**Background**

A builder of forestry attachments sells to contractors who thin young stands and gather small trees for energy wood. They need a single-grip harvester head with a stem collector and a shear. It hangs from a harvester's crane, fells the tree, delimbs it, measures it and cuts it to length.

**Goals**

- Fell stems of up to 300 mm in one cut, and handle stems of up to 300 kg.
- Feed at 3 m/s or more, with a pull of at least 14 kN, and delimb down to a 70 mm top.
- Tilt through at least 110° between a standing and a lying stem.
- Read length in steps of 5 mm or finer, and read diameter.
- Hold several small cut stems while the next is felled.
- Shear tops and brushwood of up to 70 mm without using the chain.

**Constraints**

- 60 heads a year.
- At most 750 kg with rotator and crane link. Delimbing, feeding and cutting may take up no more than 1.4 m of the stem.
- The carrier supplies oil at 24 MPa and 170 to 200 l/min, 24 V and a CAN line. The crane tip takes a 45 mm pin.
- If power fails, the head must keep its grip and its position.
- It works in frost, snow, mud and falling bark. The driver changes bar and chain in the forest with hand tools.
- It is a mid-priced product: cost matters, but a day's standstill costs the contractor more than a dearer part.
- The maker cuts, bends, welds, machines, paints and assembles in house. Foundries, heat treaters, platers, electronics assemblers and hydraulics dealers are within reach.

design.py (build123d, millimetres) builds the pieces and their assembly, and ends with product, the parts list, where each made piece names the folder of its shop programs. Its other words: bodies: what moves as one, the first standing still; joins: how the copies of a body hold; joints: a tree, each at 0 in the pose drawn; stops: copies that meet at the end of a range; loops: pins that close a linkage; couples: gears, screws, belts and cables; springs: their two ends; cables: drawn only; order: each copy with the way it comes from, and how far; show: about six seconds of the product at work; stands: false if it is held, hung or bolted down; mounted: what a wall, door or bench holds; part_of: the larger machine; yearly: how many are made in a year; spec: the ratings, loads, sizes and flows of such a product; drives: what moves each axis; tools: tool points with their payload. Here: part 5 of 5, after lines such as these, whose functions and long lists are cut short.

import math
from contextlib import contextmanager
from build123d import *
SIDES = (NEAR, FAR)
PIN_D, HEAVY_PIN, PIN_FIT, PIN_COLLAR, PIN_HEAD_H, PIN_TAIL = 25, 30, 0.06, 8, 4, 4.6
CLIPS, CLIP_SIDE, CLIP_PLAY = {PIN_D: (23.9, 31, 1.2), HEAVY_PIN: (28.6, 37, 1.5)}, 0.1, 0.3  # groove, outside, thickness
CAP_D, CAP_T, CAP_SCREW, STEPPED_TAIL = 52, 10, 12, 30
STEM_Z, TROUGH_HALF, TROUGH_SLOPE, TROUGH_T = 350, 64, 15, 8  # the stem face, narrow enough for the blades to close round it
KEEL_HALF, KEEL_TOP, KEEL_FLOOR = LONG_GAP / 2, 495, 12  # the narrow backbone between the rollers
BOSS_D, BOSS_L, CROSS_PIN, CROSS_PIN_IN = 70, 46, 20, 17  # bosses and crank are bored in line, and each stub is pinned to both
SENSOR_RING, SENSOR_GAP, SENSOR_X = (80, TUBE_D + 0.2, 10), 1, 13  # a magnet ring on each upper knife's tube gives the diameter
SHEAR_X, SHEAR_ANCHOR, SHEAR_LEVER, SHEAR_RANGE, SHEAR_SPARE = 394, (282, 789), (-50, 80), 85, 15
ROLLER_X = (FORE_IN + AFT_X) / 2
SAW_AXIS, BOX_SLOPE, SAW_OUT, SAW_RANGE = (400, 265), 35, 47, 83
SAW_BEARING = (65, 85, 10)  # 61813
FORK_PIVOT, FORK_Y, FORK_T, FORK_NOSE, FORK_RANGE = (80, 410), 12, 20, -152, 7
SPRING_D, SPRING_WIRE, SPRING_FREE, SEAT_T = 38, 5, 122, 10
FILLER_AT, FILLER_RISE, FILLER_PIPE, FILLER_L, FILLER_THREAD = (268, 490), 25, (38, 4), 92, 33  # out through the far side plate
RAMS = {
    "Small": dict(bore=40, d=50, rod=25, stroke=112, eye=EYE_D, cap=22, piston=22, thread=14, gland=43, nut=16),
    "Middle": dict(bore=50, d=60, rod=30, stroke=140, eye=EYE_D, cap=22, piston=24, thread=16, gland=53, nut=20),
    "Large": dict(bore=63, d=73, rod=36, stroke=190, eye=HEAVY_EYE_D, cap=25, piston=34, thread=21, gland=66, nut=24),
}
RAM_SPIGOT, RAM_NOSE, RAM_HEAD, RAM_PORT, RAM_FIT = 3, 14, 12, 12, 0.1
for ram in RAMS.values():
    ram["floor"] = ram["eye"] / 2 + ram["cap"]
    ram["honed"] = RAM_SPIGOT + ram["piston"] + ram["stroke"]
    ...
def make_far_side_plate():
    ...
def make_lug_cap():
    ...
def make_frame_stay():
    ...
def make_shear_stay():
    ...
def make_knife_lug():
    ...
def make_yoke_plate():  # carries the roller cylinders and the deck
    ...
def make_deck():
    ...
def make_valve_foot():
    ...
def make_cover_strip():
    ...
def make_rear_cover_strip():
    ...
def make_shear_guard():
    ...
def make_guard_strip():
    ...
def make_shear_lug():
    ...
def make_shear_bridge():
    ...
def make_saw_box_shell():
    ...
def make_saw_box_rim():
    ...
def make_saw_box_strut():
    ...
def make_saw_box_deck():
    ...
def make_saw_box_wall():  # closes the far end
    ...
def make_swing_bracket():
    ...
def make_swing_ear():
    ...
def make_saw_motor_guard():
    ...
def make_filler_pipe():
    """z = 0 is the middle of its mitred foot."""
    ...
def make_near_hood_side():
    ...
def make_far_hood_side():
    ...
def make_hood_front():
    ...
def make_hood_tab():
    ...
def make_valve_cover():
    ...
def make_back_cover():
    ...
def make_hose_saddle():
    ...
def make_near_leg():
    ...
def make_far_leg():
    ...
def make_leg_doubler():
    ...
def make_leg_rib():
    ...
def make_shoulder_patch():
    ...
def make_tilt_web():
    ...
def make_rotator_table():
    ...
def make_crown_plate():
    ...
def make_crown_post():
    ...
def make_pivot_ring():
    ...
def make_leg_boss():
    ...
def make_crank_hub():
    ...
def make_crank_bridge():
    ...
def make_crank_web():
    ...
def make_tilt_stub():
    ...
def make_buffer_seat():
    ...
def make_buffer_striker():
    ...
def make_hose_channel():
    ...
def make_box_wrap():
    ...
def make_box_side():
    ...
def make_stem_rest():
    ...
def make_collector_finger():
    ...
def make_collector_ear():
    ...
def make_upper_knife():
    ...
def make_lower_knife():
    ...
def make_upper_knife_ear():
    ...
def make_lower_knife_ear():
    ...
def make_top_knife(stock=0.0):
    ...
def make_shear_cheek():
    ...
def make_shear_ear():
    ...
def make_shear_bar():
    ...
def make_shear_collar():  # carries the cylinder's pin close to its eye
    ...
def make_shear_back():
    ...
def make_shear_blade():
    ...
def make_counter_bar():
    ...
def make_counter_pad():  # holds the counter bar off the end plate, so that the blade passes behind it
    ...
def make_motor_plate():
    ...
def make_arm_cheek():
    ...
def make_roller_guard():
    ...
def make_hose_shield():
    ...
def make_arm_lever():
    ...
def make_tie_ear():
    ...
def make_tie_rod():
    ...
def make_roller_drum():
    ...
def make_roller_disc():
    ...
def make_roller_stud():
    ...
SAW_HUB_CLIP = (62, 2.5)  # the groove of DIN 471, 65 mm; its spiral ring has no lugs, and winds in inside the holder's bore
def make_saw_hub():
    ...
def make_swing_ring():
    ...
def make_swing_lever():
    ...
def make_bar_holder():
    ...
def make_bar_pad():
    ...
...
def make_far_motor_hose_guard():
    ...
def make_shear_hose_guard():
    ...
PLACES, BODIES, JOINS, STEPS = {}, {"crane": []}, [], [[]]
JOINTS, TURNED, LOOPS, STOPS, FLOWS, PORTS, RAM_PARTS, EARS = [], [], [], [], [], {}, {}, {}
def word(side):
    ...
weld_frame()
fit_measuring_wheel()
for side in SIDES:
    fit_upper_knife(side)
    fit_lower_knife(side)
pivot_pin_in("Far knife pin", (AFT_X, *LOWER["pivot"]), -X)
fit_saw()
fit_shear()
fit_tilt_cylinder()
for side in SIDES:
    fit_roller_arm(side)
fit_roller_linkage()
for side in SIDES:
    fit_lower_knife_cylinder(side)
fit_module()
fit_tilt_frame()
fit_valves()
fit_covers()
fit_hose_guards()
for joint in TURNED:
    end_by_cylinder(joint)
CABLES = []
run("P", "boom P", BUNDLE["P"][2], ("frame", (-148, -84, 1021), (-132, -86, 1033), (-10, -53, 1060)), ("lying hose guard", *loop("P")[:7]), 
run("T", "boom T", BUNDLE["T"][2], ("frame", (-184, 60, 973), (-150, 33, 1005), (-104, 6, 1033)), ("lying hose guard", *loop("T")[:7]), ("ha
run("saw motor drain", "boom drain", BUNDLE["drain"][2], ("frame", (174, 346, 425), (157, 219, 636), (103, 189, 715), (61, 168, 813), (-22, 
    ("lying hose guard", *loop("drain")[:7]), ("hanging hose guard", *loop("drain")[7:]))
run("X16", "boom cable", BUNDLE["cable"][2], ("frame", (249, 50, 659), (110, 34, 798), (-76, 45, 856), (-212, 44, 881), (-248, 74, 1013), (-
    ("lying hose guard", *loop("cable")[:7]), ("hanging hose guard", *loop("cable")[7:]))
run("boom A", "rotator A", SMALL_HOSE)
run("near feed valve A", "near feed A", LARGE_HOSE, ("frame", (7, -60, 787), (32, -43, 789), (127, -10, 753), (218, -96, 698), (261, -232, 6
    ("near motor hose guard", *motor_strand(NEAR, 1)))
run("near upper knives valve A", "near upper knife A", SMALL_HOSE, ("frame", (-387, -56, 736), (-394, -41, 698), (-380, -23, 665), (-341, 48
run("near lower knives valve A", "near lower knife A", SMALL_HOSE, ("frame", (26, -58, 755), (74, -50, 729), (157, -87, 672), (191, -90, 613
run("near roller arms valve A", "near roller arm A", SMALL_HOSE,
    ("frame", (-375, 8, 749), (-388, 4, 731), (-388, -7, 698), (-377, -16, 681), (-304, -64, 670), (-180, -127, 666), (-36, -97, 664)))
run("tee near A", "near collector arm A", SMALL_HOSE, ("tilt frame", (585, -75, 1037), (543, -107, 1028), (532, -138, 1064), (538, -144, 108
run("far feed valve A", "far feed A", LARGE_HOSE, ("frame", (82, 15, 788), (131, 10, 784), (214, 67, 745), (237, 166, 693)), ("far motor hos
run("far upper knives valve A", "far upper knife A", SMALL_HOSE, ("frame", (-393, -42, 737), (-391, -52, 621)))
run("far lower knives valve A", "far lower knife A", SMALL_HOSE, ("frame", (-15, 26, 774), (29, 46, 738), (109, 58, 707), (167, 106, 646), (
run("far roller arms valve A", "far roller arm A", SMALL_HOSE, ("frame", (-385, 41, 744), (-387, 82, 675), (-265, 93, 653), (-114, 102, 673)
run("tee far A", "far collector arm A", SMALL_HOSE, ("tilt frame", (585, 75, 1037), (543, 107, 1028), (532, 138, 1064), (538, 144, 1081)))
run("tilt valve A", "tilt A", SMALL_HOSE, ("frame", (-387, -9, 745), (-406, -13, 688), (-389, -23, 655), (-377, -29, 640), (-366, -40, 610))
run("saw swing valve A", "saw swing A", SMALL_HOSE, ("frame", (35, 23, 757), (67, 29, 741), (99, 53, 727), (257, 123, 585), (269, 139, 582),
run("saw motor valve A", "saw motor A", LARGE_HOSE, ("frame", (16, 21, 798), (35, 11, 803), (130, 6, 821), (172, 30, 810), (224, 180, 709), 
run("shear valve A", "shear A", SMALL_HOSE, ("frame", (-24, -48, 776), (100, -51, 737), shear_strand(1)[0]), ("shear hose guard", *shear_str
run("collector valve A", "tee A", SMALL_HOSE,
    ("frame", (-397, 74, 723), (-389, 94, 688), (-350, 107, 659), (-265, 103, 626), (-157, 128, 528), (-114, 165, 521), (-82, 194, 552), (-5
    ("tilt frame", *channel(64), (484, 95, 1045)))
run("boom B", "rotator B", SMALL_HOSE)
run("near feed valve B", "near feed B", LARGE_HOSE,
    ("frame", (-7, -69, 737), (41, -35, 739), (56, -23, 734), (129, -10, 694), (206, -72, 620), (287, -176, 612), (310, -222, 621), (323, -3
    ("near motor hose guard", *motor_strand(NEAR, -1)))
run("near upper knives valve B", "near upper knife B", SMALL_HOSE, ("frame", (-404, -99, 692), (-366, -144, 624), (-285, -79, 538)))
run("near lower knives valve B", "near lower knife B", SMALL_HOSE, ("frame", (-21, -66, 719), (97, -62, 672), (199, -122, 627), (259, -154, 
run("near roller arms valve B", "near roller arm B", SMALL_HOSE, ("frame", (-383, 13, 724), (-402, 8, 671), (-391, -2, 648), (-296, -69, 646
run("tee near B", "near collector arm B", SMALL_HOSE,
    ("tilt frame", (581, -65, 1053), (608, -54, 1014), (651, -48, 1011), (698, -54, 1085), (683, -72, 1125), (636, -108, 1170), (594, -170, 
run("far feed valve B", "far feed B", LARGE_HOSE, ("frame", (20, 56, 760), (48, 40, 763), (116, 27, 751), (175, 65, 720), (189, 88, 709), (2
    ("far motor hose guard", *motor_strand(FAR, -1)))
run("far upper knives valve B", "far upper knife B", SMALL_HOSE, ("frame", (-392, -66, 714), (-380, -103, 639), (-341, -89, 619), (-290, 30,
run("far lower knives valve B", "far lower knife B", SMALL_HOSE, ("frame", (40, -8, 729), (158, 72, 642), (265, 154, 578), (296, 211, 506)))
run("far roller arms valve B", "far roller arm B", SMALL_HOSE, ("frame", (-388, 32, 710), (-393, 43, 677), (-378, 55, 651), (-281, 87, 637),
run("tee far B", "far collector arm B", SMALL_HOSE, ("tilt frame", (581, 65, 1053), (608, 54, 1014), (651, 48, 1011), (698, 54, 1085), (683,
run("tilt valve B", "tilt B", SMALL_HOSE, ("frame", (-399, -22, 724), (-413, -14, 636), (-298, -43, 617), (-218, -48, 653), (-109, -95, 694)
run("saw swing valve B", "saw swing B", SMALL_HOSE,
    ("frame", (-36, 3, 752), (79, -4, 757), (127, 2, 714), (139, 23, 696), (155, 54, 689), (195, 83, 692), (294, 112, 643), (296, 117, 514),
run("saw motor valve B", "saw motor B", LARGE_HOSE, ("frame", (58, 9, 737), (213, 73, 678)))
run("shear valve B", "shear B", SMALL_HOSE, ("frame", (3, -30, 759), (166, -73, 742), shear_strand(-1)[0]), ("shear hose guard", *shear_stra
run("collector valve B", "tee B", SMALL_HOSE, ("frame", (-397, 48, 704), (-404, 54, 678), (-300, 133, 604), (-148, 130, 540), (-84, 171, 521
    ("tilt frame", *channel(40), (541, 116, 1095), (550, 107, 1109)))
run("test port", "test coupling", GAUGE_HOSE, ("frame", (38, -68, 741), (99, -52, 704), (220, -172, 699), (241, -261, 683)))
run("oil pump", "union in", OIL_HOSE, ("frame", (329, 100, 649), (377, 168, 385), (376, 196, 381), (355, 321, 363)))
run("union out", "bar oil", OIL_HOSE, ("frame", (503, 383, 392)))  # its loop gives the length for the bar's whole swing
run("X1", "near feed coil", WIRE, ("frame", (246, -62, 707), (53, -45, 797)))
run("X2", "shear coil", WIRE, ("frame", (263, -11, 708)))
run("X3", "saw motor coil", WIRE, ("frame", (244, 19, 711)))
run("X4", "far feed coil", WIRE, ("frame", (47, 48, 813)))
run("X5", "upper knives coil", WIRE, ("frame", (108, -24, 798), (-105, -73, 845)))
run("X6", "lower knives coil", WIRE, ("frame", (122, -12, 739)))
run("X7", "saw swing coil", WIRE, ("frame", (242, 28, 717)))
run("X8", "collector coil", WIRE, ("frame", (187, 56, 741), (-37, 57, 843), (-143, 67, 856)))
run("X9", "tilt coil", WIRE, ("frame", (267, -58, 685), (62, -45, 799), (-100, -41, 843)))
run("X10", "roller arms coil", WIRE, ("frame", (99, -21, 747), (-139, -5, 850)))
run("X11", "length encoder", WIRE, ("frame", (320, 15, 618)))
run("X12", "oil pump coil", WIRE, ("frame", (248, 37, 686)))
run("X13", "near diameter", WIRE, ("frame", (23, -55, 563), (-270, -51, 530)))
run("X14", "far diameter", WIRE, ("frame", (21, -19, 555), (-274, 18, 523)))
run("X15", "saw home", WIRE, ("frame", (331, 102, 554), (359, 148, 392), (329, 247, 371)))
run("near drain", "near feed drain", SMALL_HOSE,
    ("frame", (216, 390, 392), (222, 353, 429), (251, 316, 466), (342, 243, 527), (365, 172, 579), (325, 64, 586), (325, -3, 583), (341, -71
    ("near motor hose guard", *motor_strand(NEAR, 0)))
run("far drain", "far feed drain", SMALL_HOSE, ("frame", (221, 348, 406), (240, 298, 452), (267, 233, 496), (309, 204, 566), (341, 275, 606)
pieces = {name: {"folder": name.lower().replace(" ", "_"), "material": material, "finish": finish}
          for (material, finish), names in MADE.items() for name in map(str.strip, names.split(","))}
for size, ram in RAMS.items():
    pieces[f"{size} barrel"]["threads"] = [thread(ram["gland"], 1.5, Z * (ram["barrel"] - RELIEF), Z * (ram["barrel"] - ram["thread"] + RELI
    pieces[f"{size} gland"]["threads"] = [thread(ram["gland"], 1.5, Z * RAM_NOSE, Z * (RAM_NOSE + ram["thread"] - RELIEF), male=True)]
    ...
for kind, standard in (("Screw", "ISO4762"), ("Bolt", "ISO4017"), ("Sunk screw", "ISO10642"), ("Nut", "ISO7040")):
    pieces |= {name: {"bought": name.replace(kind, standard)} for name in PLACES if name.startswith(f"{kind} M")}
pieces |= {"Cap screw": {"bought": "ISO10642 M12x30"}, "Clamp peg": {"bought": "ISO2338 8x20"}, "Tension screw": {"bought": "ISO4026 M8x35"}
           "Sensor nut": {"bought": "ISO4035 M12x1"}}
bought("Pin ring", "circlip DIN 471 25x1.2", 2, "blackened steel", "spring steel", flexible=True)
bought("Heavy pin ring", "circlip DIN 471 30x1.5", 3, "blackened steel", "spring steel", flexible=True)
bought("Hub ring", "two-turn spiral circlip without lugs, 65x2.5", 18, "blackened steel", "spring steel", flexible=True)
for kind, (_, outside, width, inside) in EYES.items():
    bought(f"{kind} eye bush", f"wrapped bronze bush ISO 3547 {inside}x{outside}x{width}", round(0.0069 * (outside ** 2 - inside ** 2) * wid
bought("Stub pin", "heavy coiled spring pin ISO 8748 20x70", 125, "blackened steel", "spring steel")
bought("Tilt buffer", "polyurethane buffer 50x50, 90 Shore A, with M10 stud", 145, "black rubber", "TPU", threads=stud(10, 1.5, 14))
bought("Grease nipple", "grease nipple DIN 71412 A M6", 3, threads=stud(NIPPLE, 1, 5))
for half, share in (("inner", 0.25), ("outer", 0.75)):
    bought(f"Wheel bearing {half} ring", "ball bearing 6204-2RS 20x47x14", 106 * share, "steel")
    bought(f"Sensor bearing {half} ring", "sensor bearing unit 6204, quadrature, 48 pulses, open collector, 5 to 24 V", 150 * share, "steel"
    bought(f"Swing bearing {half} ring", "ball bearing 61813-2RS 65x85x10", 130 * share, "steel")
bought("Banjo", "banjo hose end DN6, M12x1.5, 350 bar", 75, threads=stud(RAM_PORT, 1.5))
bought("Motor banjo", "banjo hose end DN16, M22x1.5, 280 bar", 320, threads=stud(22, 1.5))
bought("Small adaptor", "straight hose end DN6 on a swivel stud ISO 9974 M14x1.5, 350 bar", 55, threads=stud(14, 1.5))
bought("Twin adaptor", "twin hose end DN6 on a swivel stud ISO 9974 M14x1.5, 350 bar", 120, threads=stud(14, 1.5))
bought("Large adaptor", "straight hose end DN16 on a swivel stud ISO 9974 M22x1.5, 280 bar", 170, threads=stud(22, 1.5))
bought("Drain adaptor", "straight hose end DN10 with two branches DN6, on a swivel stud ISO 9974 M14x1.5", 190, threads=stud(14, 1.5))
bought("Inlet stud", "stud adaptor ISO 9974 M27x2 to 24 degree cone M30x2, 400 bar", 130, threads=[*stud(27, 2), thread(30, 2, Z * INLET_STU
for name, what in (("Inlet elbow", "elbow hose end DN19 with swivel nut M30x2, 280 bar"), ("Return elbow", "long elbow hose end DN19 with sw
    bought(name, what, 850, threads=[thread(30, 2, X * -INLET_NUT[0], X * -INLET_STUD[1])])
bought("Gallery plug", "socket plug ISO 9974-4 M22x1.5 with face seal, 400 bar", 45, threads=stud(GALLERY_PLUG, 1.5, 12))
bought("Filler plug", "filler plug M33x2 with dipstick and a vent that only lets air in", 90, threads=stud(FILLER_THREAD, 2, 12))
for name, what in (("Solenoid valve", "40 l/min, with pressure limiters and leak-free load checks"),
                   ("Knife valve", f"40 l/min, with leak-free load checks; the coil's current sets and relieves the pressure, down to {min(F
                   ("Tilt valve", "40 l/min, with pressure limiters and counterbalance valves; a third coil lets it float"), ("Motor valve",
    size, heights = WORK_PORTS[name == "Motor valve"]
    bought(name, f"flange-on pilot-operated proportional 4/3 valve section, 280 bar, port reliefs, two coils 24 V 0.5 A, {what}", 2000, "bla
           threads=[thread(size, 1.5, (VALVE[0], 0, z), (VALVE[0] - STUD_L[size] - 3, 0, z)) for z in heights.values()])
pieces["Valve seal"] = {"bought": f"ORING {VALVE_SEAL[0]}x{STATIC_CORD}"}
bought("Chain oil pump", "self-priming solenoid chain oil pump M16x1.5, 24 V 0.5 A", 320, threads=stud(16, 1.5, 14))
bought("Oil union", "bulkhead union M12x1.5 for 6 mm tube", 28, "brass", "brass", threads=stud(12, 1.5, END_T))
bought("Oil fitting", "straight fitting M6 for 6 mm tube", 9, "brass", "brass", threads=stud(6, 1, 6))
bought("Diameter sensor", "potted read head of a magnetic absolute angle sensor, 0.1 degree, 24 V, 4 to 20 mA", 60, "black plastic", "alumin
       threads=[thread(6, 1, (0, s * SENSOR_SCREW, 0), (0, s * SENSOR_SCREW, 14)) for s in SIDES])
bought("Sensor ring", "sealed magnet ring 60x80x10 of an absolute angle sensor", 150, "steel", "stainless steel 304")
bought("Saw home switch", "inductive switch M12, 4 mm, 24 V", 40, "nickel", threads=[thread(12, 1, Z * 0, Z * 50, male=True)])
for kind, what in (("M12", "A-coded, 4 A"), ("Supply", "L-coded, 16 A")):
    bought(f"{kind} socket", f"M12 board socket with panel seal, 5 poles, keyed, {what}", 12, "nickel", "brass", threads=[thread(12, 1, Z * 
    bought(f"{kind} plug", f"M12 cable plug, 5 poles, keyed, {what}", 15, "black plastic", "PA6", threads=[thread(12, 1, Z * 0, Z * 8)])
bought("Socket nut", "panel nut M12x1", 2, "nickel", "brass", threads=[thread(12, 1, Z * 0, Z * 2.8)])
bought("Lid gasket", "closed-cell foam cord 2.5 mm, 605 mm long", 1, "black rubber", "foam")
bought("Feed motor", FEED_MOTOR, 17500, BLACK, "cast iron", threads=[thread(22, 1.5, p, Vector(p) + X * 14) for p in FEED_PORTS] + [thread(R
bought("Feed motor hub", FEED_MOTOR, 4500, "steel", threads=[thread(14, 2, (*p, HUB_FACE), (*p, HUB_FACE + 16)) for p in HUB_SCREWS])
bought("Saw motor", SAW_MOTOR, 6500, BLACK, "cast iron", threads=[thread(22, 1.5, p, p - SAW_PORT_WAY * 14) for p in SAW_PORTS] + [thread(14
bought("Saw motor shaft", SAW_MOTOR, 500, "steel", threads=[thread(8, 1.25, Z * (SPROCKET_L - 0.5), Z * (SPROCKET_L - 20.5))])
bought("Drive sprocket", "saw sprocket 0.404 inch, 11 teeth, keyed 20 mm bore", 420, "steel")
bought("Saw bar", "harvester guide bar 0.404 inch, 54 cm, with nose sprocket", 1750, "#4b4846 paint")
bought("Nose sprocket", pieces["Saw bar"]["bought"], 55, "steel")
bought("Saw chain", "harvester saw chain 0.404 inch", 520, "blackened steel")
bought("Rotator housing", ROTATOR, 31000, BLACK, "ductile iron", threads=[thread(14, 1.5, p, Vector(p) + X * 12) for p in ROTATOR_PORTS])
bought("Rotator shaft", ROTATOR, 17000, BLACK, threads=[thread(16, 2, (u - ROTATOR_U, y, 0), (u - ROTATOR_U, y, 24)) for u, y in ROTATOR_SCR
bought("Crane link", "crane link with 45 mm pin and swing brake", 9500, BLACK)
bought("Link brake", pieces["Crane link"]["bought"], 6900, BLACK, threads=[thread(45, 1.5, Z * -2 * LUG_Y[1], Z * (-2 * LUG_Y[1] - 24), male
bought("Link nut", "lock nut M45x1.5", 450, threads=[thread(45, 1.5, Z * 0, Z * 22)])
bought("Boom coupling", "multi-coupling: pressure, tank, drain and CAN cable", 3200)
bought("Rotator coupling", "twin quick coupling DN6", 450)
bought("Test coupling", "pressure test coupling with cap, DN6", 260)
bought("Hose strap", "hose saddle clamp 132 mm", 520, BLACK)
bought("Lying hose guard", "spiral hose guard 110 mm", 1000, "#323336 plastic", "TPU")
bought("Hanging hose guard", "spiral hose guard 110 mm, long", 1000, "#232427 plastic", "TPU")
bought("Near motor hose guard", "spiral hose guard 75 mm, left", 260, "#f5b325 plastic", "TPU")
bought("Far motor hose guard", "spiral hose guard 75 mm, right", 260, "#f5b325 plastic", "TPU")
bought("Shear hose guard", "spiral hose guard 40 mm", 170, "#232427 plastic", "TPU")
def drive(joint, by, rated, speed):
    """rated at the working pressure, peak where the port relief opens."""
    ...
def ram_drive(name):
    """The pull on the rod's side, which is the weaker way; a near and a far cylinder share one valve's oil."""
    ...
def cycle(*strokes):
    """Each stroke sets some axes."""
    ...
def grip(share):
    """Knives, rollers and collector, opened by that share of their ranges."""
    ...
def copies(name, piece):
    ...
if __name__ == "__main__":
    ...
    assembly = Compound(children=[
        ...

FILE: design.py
        *copies("Far side plate", make_far_side_plate()),  # Far side plate
        *copies("Filler pipe", make_filler_pipe()),  # Filler pipe
        *copies("Frame stay", make_frame_stay()),  # Frame stay
        *copies("Yoke plate", make_yoke_plate()),  # Yoke plate
        *copies("Deck", make_deck()),  # Deck
        *copies("Cover strip", make_cover_strip()),  # Cover strip
        *copies("Rear cover strip", make_rear_cover_strip()),  # Rear cover strip
        *copies("Lug cap", make_lug_cap()),  # Lug cap
        *copies("Knife lug", make_knife_lug()),  # Knife lug
        *copies("Buffer seat", make_buffer_seat()),  # Buffer seat
        *copies("Tilt buffer", make_tilt_buffer()),  # Tilt buffer
        *copies("Tilt bearing tube", make_tilt_bearing_tube()),  # Tilt bearing tube
        *copies("Shear lug", make_shear_lug()),  # Shear lug
        *copies("Shear stay", make_shear_stay()),  # Shear stay
        *copies("Shear guard", make_shear_guard()),  # Shear guard
        *copies("Guard strip", make_guard_strip()),  # Guard strip
        *copies("Shear bridge", make_shear_bridge()),  # Shear bridge
        *copies("Swing bracket", make_swing_bracket()),  # Swing bracket
        *copies("Swing ear", make_swing_ear()),  # Swing ear
        *copies("Saw motor guard", make_saw_motor_guard()),  # Saw motor guard
        *copies("Saw box strut", make_saw_box_strut()),  # Saw box strut
        *copies("Saw box wall", make_saw_box_wall()),  # Saw box wall
        *copies("Saw box rim", make_saw_box_rim()),  # Saw box rim
        *copies("Saw box shell", make_saw_box_shell()),  # Saw box shell
        *copies("Saw box deck", make_saw_box_deck()),  # Saw box deck
        *copies("Tilt bush", make_tilt_bush()),  # Tilt bush
        *copies("Grease nipple", make_grease_nipple()),  # Grease nipple
        *copies("Long eye", make_long_eye()),  # Long eye
        *copies("Near fork cheek", make_near_fork_cheek()),  # Near fork cheek
        *copies("Far fork cheek", make_far_fork_cheek()),  # Far fork cheek
        *copies("Spring seat", make_spring_seat()),  # Spring seat
        *copies("Spring peg", make_spring_peg()),  # Spring peg
        *copies("Long eye bush", eye_bush("Long")),  # Long eye bush
        *copies("Measuring wheel", make_measuring_wheel()),  # Measuring wheel
        *copies("Wheel spacer", make_wheel_spacer()),  # Wheel spacer
        *copies("Wheel bearing inner ring", bearing_ring(WHEEL_BEARING, outer=False)),  # Wheel bearing inner ring
        *copies("Wheel bearing outer ring", bearing_ring(WHEEL_BEARING, outer=True)),  # Wheel bearing outer ring
        *copies("Sensor bearing inner ring", bearing_ring(WHEEL_BEARING, outer=False)),  # Sensor bearing inner ring
        *copies("Sensor bearing outer ring", make_sensor_bearing()),  # Sensor bearing outer ring
        *copies("Wheel axle", make_wheel_axle()),  # Wheel axle
        *copies("Axle cap", make_axle_cap()),  # Axle cap
        *copies("Sunk screw M6x20", sunk_screw(6, 20)),  # Sunk screw M6x20
        *copies("Long pin", make_long_pin()),  # Long pin
        *copies("Pin ring", circlip(*CLIPS[PIN_D])),  # Pin ring
        *copies("Wheel spring", make_wheel_spring()),  # Wheel spring
        *copies("Spring bridge", make_spring_bridge()),  # Spring bridge
        *copies("Screw M6x20", cap_screw(6, 20)),  # Screw M6x20
        *copies("Middle cap", make_middle_cap()),  # Middle cap
        *copies("Middle barrel", make_middle_barrel()),  # Middle barrel
        *copies("Middle port boss", port_boss(RAMS["Middle"])),  # Middle port boss
        *copies("Short eye", make_short_eye()),  # Short eye
        *copies("Short eye bush", eye_bush("Short")),  # Short eye bush
        *copies("Middle rod", make_middle_rod()),  # Middle rod
        *copies("Middle gland", make_middle_gland()),  # Middle gland
        *copies("Middle rod seal", rod_seal(RAMS["Middle"])),  # Middle rod seal
        *copies("Middle wiper", rod_wiper(RAMS["Middle"])),  # Middle wiper
        *copies("Middle gland seal", o_ring(RAMS["Middle"]["gland"] - 2 * RELIEF_DEPTH)),  # Middle gland seal
        *copies("Middle spigot seal", o_ring(RAMS["Middle"]["nut"] - 2 * RELIEF_DEPTH)),  # Middle spigot seal
        *copies("Middle piston", make_middle_piston()),  # Middle piston
        *copies("Middle piston seal", piston_seal(RAMS["Middle"])),  # Middle piston seal
        *copies("Banjo", banjo(RAM_PORT, 17, FERRULE, BANJO_END, 6)),  # Banjo
        *copies("Short pin", make_short_pin()),  # Short pin
        *copies("Upper knife tube", make_upper_knife_tube()),  # Upper knife tube
        *copies("Upper knife", make_upper_knife()),  # Upper knife
        *copies("Upper knife ear", make_upper_knife_ear()),  # Upper knife ear
        *copies("Sensor ring", sleeve(*SENSOR_RING)),  # Sensor ring
        *copies("Knife bush", make_knife_bush()),  # Knife bush
        *copies("Upper knife pin", make_upper_knife_pin()),  # Upper knife pin
        *copies("Pin cap", make_pin_cap()),  # Pin cap
        *copies("Cap screw", sunk_screw(CAP_SCREW, 30)),  # Cap screw
        *copies("Diameter sensor", make_diameter_sensor()),  # Diameter sensor
        *copies("Screw M6x25", cap_screw(6, 25)),  # Screw M6x25
        *copies("Sensor nut", make_sensor_nut()),  # Sensor nut
        *copies("Near knife tube", make_near_knife_tube()),  # Near knife tube
        *copies("Lower knife", make_lower_knife()),  # Lower knife
        *copies("Lower knife ear", make_lower_knife_ear()),  # Lower knife ear
        *copies("Far knife tube", make_far_knife_tube()),  # Far knife tube
        *copies("Far knife pin", make_far_knife_pin()),  # Far knife pin
        *copies("Swing ring", make_swing_ring()),  # Swing ring
        *copies("Swing bearing inner ring", bearing_ring(SAW_BEARING, outer=False)),  # Swing bearing inner ring
        *copies("Swing bearing outer ring", bearing_ring(SAW_BEARING, outer=True)),  # Swing bearing outer ring
        *copies("Swing lever", make_swing_lever()),  # Swing lever
        *copies("Sunk screw M8x25", sunk_screw(8, 25)),  # Sunk screw M8x25
        *copies("Bar holder", make_bar_holder()),  # Bar holder
        *copies("Oil fitting", make_oil_fitting()),  # Oil fitting
        *copies("Small cap", make_small_cap()),  # Small cap
        *copies("Small barrel", make_small_barrel()),  # Small barrel
        *copies("Small port boss", port_boss(RAMS["Small"])),  # Small port boss
        *copies("Small rod", make_small_rod()),  # Small rod
        *copies("Small gland", make_small_gland()),  # Small gland
        *copies("Small rod seal", rod_seal(RAMS["Small"])),  # Small rod seal
        *copies("Small wiper", rod_wiper(RAMS["Small"])),  # Small wiper
        *copies("Small gland seal", o_ring(RAMS["Small"]["gland"] - 2 * RELIEF_DEPTH)),  # Small gland seal
        *copies("Small spigot seal", o_ring(RAMS["Small"]["nut"] - 2 * RELIEF_DEPTH)),  # Small spigot seal
        *copies("Small piston", make_small_piston()),  # Small piston
        *copies("Small piston seal", piston_seal(RAMS["Small"])),  # Small piston seal
        *copies("Bar pad", make_bar_pad()),  # Bar pad
        *copies("Saw bar", make_saw_bar()),  # Saw bar
        *copies("Nose sprocket", make_nose_sprocket()),  # Nose sprocket
        *copies("Bar clamp", make_bar_clamp()),  # Bar clamp
        *copies("Clamp peg", dowel(8, 20)),  # Clamp peg
        *copies("Bolt M12x40", hex_bolt(12, 40)),  # Bolt M12x40
        *copies("Tension screw", set_screw(8, 35)),  # Tension screw
        *copies("Saw chain", make_saw_chain()),  # Saw chain
        *copies("Saw hub", make_saw_hub()),  # Saw hub
        *copies("Screw M12x35", cap_screw(12, 35)),  # Screw M12x35
        *copies("Hub ring", circlip(SAW_HUB_CLIP[0], 72, SAW_HUB_CLIP[1])),  # Hub ring
        *copies("Drive sprocket", make_drive_sprocket()),  # Drive sprocket
        *copies("Saw motor", make_saw_motor()),  # Saw motor
        *copies("Saw motor shaft", make_saw_motor_shaft()),  # Saw motor shaft
        *copies("Large adaptor", adaptor(22, 27, 29, LARGE_END, 14)),  # Large adaptor
        *copies("Small adaptor", adaptor(14, 17, FERRULE, SMALL_END, 6)),  # Small adaptor
        *copies("Drain adaptor", adaptor(14, 19, 20, SMALL_END, 8, DRAIN_OUTLETS)),  # Drain adaptor
        *copies("Screw M10x30", cap_screw(10, 30)),  # Screw M10x30
        *copies("Chain catcher", make_chain_catcher()),  # Chain catcher
        *copies("Saw home switch", make_proximity_sensor()),  # Saw home switch
        *copies("Oil union", make_oil_union()),  # Oil union
        *copies("Shear cheek", make_shear_cheek()),  # Shear cheek
        *copies("Shear boss", make_shear_boss()),  # Shear boss
        *copies("Shear back", make_shear_back()),  # Shear back
        *copies("Shear bar", make_shear_bar()),  # Shear bar
        *copies("Shear collar", make_shear_collar()),  # Shear collar
        *copies("Shear ear", make_shear_ear()),  # Shear ear
        *copies("Shear hub", make_shear_hub()),  # Shear hub
        *copies("Shear bush", make_shear_bush()),  # Shear bush
        *copies("Shear blade", make_shear_blade()),  # Shear blade
        *copies("Sunk screw M10x30", sunk_screw(10, 30)),  # Sunk screw M10x30
        *copies("Near knife pin", make_near_knife_pin()),  # Near knife pin
        *copies("Counter pad", make_counter_pad()),  # Counter pad
        *copies("Counter bar", make_counter_bar()),  # Counter bar
        *copies("Screw M12x40", cap_screw(12, 40)),  # Screw M12x40
        *copies("Large cap", make_large_cap()),  # Large cap
        *copies("Large barrel", make_large_barrel()),  # Large barrel
        *copies("Large port boss", port_boss(RAMS["Large"])),  # Large port boss
        *copies("Heavy eye", make_heavy_eye()),  # Heavy eye
        *copies("Heavy eye bush", eye_bush("Heavy")),  # Heavy eye bush
        *copies("Large rod", make_large_rod()),  # Large rod
        *copies("Large gland", make_large_gland()),  # Large gland
        *copies("Large rod seal", rod_seal(RAMS["Large"])),  # Large rod seal
        *copies("Large wiper", rod_wiper(RAMS["Large"])),  # Large wiper
        *copies("Large gland seal", o_ring(RAMS["Large"]["gland"] - 2 * RELIEF_DEPTH)),  # Large gland seal
        *copies("Shear stop tube", make_shear_stop_tube()),  # Shear stop tube
        *copies("Large spigot seal", o_ring(RAMS["Large"]["nut"] - 2 * RELIEF_DEPTH)),  # Large spigot seal
        *copies("Large piston", make_large_piston()),  # Large piston
        *copies("Large piston seal", piston_seal(RAMS["Large"])),  # Large piston seal
        *copies("Heavy pin", make_heavy_pin()),  # Heavy pin
        *copies("Heavy pin ring", circlip(*CLIPS[HEAVY_PIN])),  # Heavy pin ring
        *copies("Shear pin", make_shear_pin()),  # Shear pin
        *copies("Crank bridge", make_crank_bridge()),  # Crank bridge
        *copies("Crank web", make_crank_web()),  # Crank web
        *copies("Crank hub", make_crank_hub()),  # Crank hub
        *copies("Roller arm tube", make_roller_arm_tube()),  # Roller arm tube
        *copies("Arm cheek", make_arm_cheek()),  # Arm cheek
        *copies("Arm lever", make_arm_lever()),  # Arm lever
        *copies("Tie ear", make_tie_ear()),  # Tie ear
        *copies("Tie pin", make_tie_pin()),  # Tie pin
        *copies("Motor plate", make_motor_plate()),  # Motor plate
        *copies("Roller guard", make_roller_guard()),  # Roller guard
        *copies("Hose shield", make_hose_shield()),  # Hose shield
        *copies("Arm bush", make_arm_bush()),  # Arm bush
        *copies("Feed motor", make_feed_motor()),  # Feed motor
        *copies("Feed motor hub", make_feed_motor_hub()),  # Feed motor hub
        *copies("Screw M12x30", cap_screw(12, 30)),  # Screw M12x30
        *copies("Motor banjo", banjo(22, 32, 29, MOTOR_BANJO_END, 14)),  # Motor banjo
        *copies("Roller drum", make_roller_drum()),  # Roller drum
        *copies("Roller disc", make_roller_disc()),  # Roller disc
        *copies("Roller stud", make_roller_stud()),  # Roller stud
        *copies("Bolt M14x25", hex_bolt(14, 25)),  # Bolt M14x25
        *copies("Roller arm pin", make_roller_arm_pin()),  # Roller arm pin
        *copies("Tie rod", make_tie_rod()),  # Tie rod
        *copies("Tie eye", make_tie_eye()),  # Tie eye
        *copies("Tie eye bush", eye_bush("Tie")),  # Tie eye bush
        *copies("Module case", make_module_case()),  # Module case
        *copies("Control board", make_control_board()),  # Control board
        *copies("M12 socket", make_m12_socket()),  # M12 socket
        *copies("Supply socket", make_m12_socket()),  # Supply socket
        *copies("Screw M3x8", cap_screw(3, 8)),  # Screw M3x8
        *copies("Lid gasket", make_lid_gasket()),  # Lid gasket
        *copies("Module lid", make_module_lid()),  # Module lid
        *copies("Socket nut", make_socket_nut()),  # Socket nut
        *copies("Screw M6x40", cap_screw(6, 40)),  # Screw M6x40
        *copies("M12 plug", make_m12_plug()),  # M12 plug
        *copies("Supply plug", make_m12_plug()),  # Supply plug
        *copies("Rotator table", make_rotator_table()),  # Rotator table
        *copies("Tilt web", make_tilt_web()),  # Tilt web
        *copies("Near leg", make_near_leg()),  # Near leg
        *copies("Leg boss", make_leg_boss()),  # Leg boss
        *copies("Leg rib", make_leg_rib()),  # Leg rib
        *copies("Leg doubler", make_leg_doubler()),  # Leg doubler
        *copies("Screw M12x20", cap_screw(12, 20)),  # Screw M12x20
        *copies("Shoulder patch", make_shoulder_patch()),  # Shoulder patch
        *copies("Far leg", make_far_leg()),  # Far leg
        *copies("Hose channel", make_hose_channel()),  # Hose channel
        *copies("Buffer striker", make_buffer_striker()),  # Buffer striker
        *copies("Crown post", make_crown_post()),  # Crown post
        *copies("Crown plate", make_crown_plate()),  # Crown plate
        *copies("Pivot ring", make_pivot_ring()),  # Pivot ring
        *copies("Stem rest", make_stem_rest()),  # Stem rest
        *copies("Bolt M12x35", hex_bolt(12, 35)),  # Bolt M12x35
        *copies("Nut M12", lock_nut(12)),  # Nut M12
        *copies("Collector tee", make_collector_tee()),  # Collector tee
        *copies("Screw M8x40", cap_screw(8, 40)),  # Screw M8x40
        *copies("Collector finger", make_collector_finger()),  # Collector finger
        *copies("Collector ear", make_collector_ear()),  # Collector ear
        *copies("Screw M10x12", cap_screw(10, 12)),  # Screw M10x12
        *copies("Stop ring", make_stop_ring()),  # Stop ring
        *copies("Box wrap", make_box_wrap()),  # Box wrap
        *copies("Box side", make_box_side()),  # Box side
        *copies("Bolt M12x16", hex_bolt(12, 16)),  # Bolt M12x16
        *copies("Rotator housing", make_rotator_housing()),  # Rotator housing
        *copies("Rotator shaft", make_rotator_shaft()),  # Rotator shaft
        *copies("Screw M16x35", cap_screw(16, 35)),  # Screw M16x35
        *copies("Crane link", make_crane_link()),  # Crane link
        *copies("Link brake", make_link_brake()),  # Link brake
        *copies("Link nut", make_link_nut()),  # Link nut
        *copies("Tilt stub", make_tilt_stub()),  # Tilt stub
        *copies("Stub pin", sleeve(CROSS_PIN + 0.04, 10, BOSS_D)),  # Stub pin
        *copies("Valve block", make_valve_block()),  # Valve block
        *copies("Valve foot", make_valve_foot()),  # Valve foot
        *copies("Gallery plug", screw_plug(GALLERY_PLUG, 27, 4)),  # Gallery plug
        *copies("Inlet stud", make_inlet_stud()),  # Inlet stud
        *copies("Solenoid valve", valve_section()),  # Solenoid valve
        *copies("Knife valve", valve_section()),  # Knife valve
        *copies("Tilt valve", valve_section()),  # Tilt valve
        *copies("Motor valve", valve_section(motor=True)),  # Motor valve
        *copies("Valve seal", o_ring(VALVE_SEAL[0])),  # Valve seal
        *copies("Twin adaptor", adaptor(14, 19, FERRULE, SMALL_END, 6, (-TWIN_Y, TWIN_Y))),  # Twin adaptor
        *copies("Screw M10x80", cap_screw(10, 80)),  # Screw M10x80
        *copies("Screw M10x20", cap_screw(10, 20)),  # Screw M10x20
        *copies("Inlet elbow", inlet_elbow("P")),  # Inlet elbow
        *copies("Return elbow", inlet_elbow("T")),  # Return elbow
        *copies("Filler plug", screw_plug(FILLER_THREAD, 40, 8)),  # Filler plug
        *copies("Chain oil pump", make_oil_pump()),  # Chain oil pump
        *copies("Top knife", make_top_knife()),  # Top knife
        *copies("Screw M14x30", cap_screw(14, 30)),  # Screw M14x30
        *copies("Back cover", make_back_cover()),  # Back cover
        *copies("Bolt M8x16", hex_bolt(8, 16)),  # Bolt M8x16
        *copies("Bolt M10x16", hex_bolt(10, 16)),  # Bolt M10x16
        *copies("Hood front", make_hood_front()),  # Hood front
        *copies("Near hood side", make_near_hood_side()),  # Near hood side
        *copies("Hood tab", make_hood_tab()),  # Hood tab
        *copies("Far hood side", make_far_hood_side()),  # Far hood side
        *copies("Valve cover", make_valve_cover()),  # Valve cover
        *copies("Hose saddle", make_hose_saddle()),  # Hose saddle
        *copies("Bolt M10x20", hex_bolt(10, 20)),  # Bolt M10x20
        *copies("Hose strap", make_hose_strap()),  # Hose strap
        *copies("Screw M8x20", cap_screw(8, 20)),  # Screw M8x20
        *copies("Nut M8", lock_nut(8)),  # Nut M8
        *copies("Boom coupling", make_boom_coupling()),  # Boom coupling
        *copies("Rotator coupling", make_rotator_coupling()),  # Rotator coupling
        *copies("Lying hose guard", make_lying_hose_guard()),  # Lying hose guard
        *copies("Hanging hose guard", make_hanging_hose_guard()),  # Hanging hose guard
        *copies("Shear hose guard", make_shear_hose_guard()),  # Shear hose guard
        *copies("Near motor hose guard", make_near_motor_hose_guard()),  # Near motor hose guard
        *copies("Far motor hose guard", make_far_motor_hose_guard()),  # Far motor hose guard
        *copies("Test coupling", make_test_coupling()),  # Test coupling
    ])

product = {
    "name": "Harvester head with stem collector and shear",
    "yearly": 60,
    "pieces": pieces,
    "bodies": BODIES,
    "joins": JOINS,  # every screw, gland and piston is set with locking compound besides
    "joints": sorted(JOINTS, key=lambda joint: joint["name"] not in ("rotator", "tilt")),
    "stops": STOPS,
    "loops": LOOPS,
    "couples": [{"follows": "saw nose", "drive": "saw", "between": ["Nose sprocket-1", "Drive sprocket-1"], "belt": "Saw chain-1"}],

    "springs": [{"copy": "Wheel spring-1", "from": ["wheel fork", [FORK_NOSE, 0, NOSE_TOP + SEAT_T]], "to": ["frame", [FORK_NOSE, 0, KEEL_TOP]]}],
    "drives": [
        drive("rotator", ["Rotator housing-1", "Rotator shaft-1"], 2000, 120),
        *(ram_drive(name) for name in RAM_PARTS),
        *(drive(f"{word(s)} feed", [f"Feed motor-{k}", f"Feed motor hub-{k}"], 1100, 1650) for k, s in enumerate(SIDES, 1)),
        drive("saw", ["Saw motor-1", "Saw motor shaft-1"], 33, 54000),
    ],
    "tools": [{"on": "Keel floor-1", "at": [ROLLER_X, 0, STEM_Z - 100], "payload_kg": 300}],
    # Supply: one 24 V rail from the carrier (28.8 V while charging), fused there at 7.5 A, comes with the CAN pair through the boom cable to X16, a 16 A socket; the board makes its own 5 V.
    # Valves, each with two coils of 0.5 A (0.6 A at 28.8 V), switched on their plus side by half bridges that shut off on a short, all behind one main switch:
    # X1 near feed, X2 shear, X3 saw motor, X4 far feed, X5 upper knives, X6 lower knives, X7 saw swing, X8 collector, X9 tilt (with a third coil, to float), X10 roller arms.
    # X12 is the chain oil pump, 0.5 A. Seven coils at most are on at a time: 4.4 A in all. The knives' current is measured, and sets their pressure.
    # Sensors, to the controller's inputs: X11 length encoder, on 5 V with pull-ups; X13 and X14 diameter (4 to 20 mA) and X15 saw home, on 24 V.
    # Oil: pressure (240 bar), tank and drain hoses from the boom; the cases of saw motor and feed motors all drain into the last. The rotator is worked by the crane's own valve.
    # Each valve is a bought section with spool, pressure limiters, load checks and port reliefs, whose inside is left out
    # The saw motor's gives 90 l/min; the feed motors take 96 l/min each.
    # The stop button in the cab cuts the rail: every valve springs to its shut centre, which locks cylinders and motors, so there are no brakes. Counterbalance valves hold the tilt.
    "cables": CABLES,
    "order": STEPS[0],
    "show": cycle(
        ({"saw swing": -SAW_OUT, "tilt": 90, "rotator": -25, **grip(0.98)}, 1.3),  # stand up and open
        (grip(0.3), 0.7),  # take the stem
        ({"saw": 3600, "saw swing": SAW_RANGE - SAW_OUT}, 0.9),  # fell it
        ({"saw swing": -SAW_OUT, "tilt": 2, "rotator": 0}, 1.1),  # lay it down
        ({"near feed": 720, "far feed": 720, "measure": -1400, "wheel lift": FORK_RANGE / 2}, 1.1),  # delimb and measure
        ({"shear": SHEAR_RANGE}, 0.9),  # cut the top
        ({"shear": 0, "wheel lift": 0, **grip(0.02)}, 0.9),
    ),
    "stands": False,
    "mounted": ["Crane link-1", "Boom coupling-1", "Rotator coupling-1"],
    "part_of": "forest harvester",
    "spec": {"grams": 660000, "volts": 24, "flows": FLOWS},  # an estimate: about 520 kg for the bare head, the rest for collector, shear, rotator and link
}
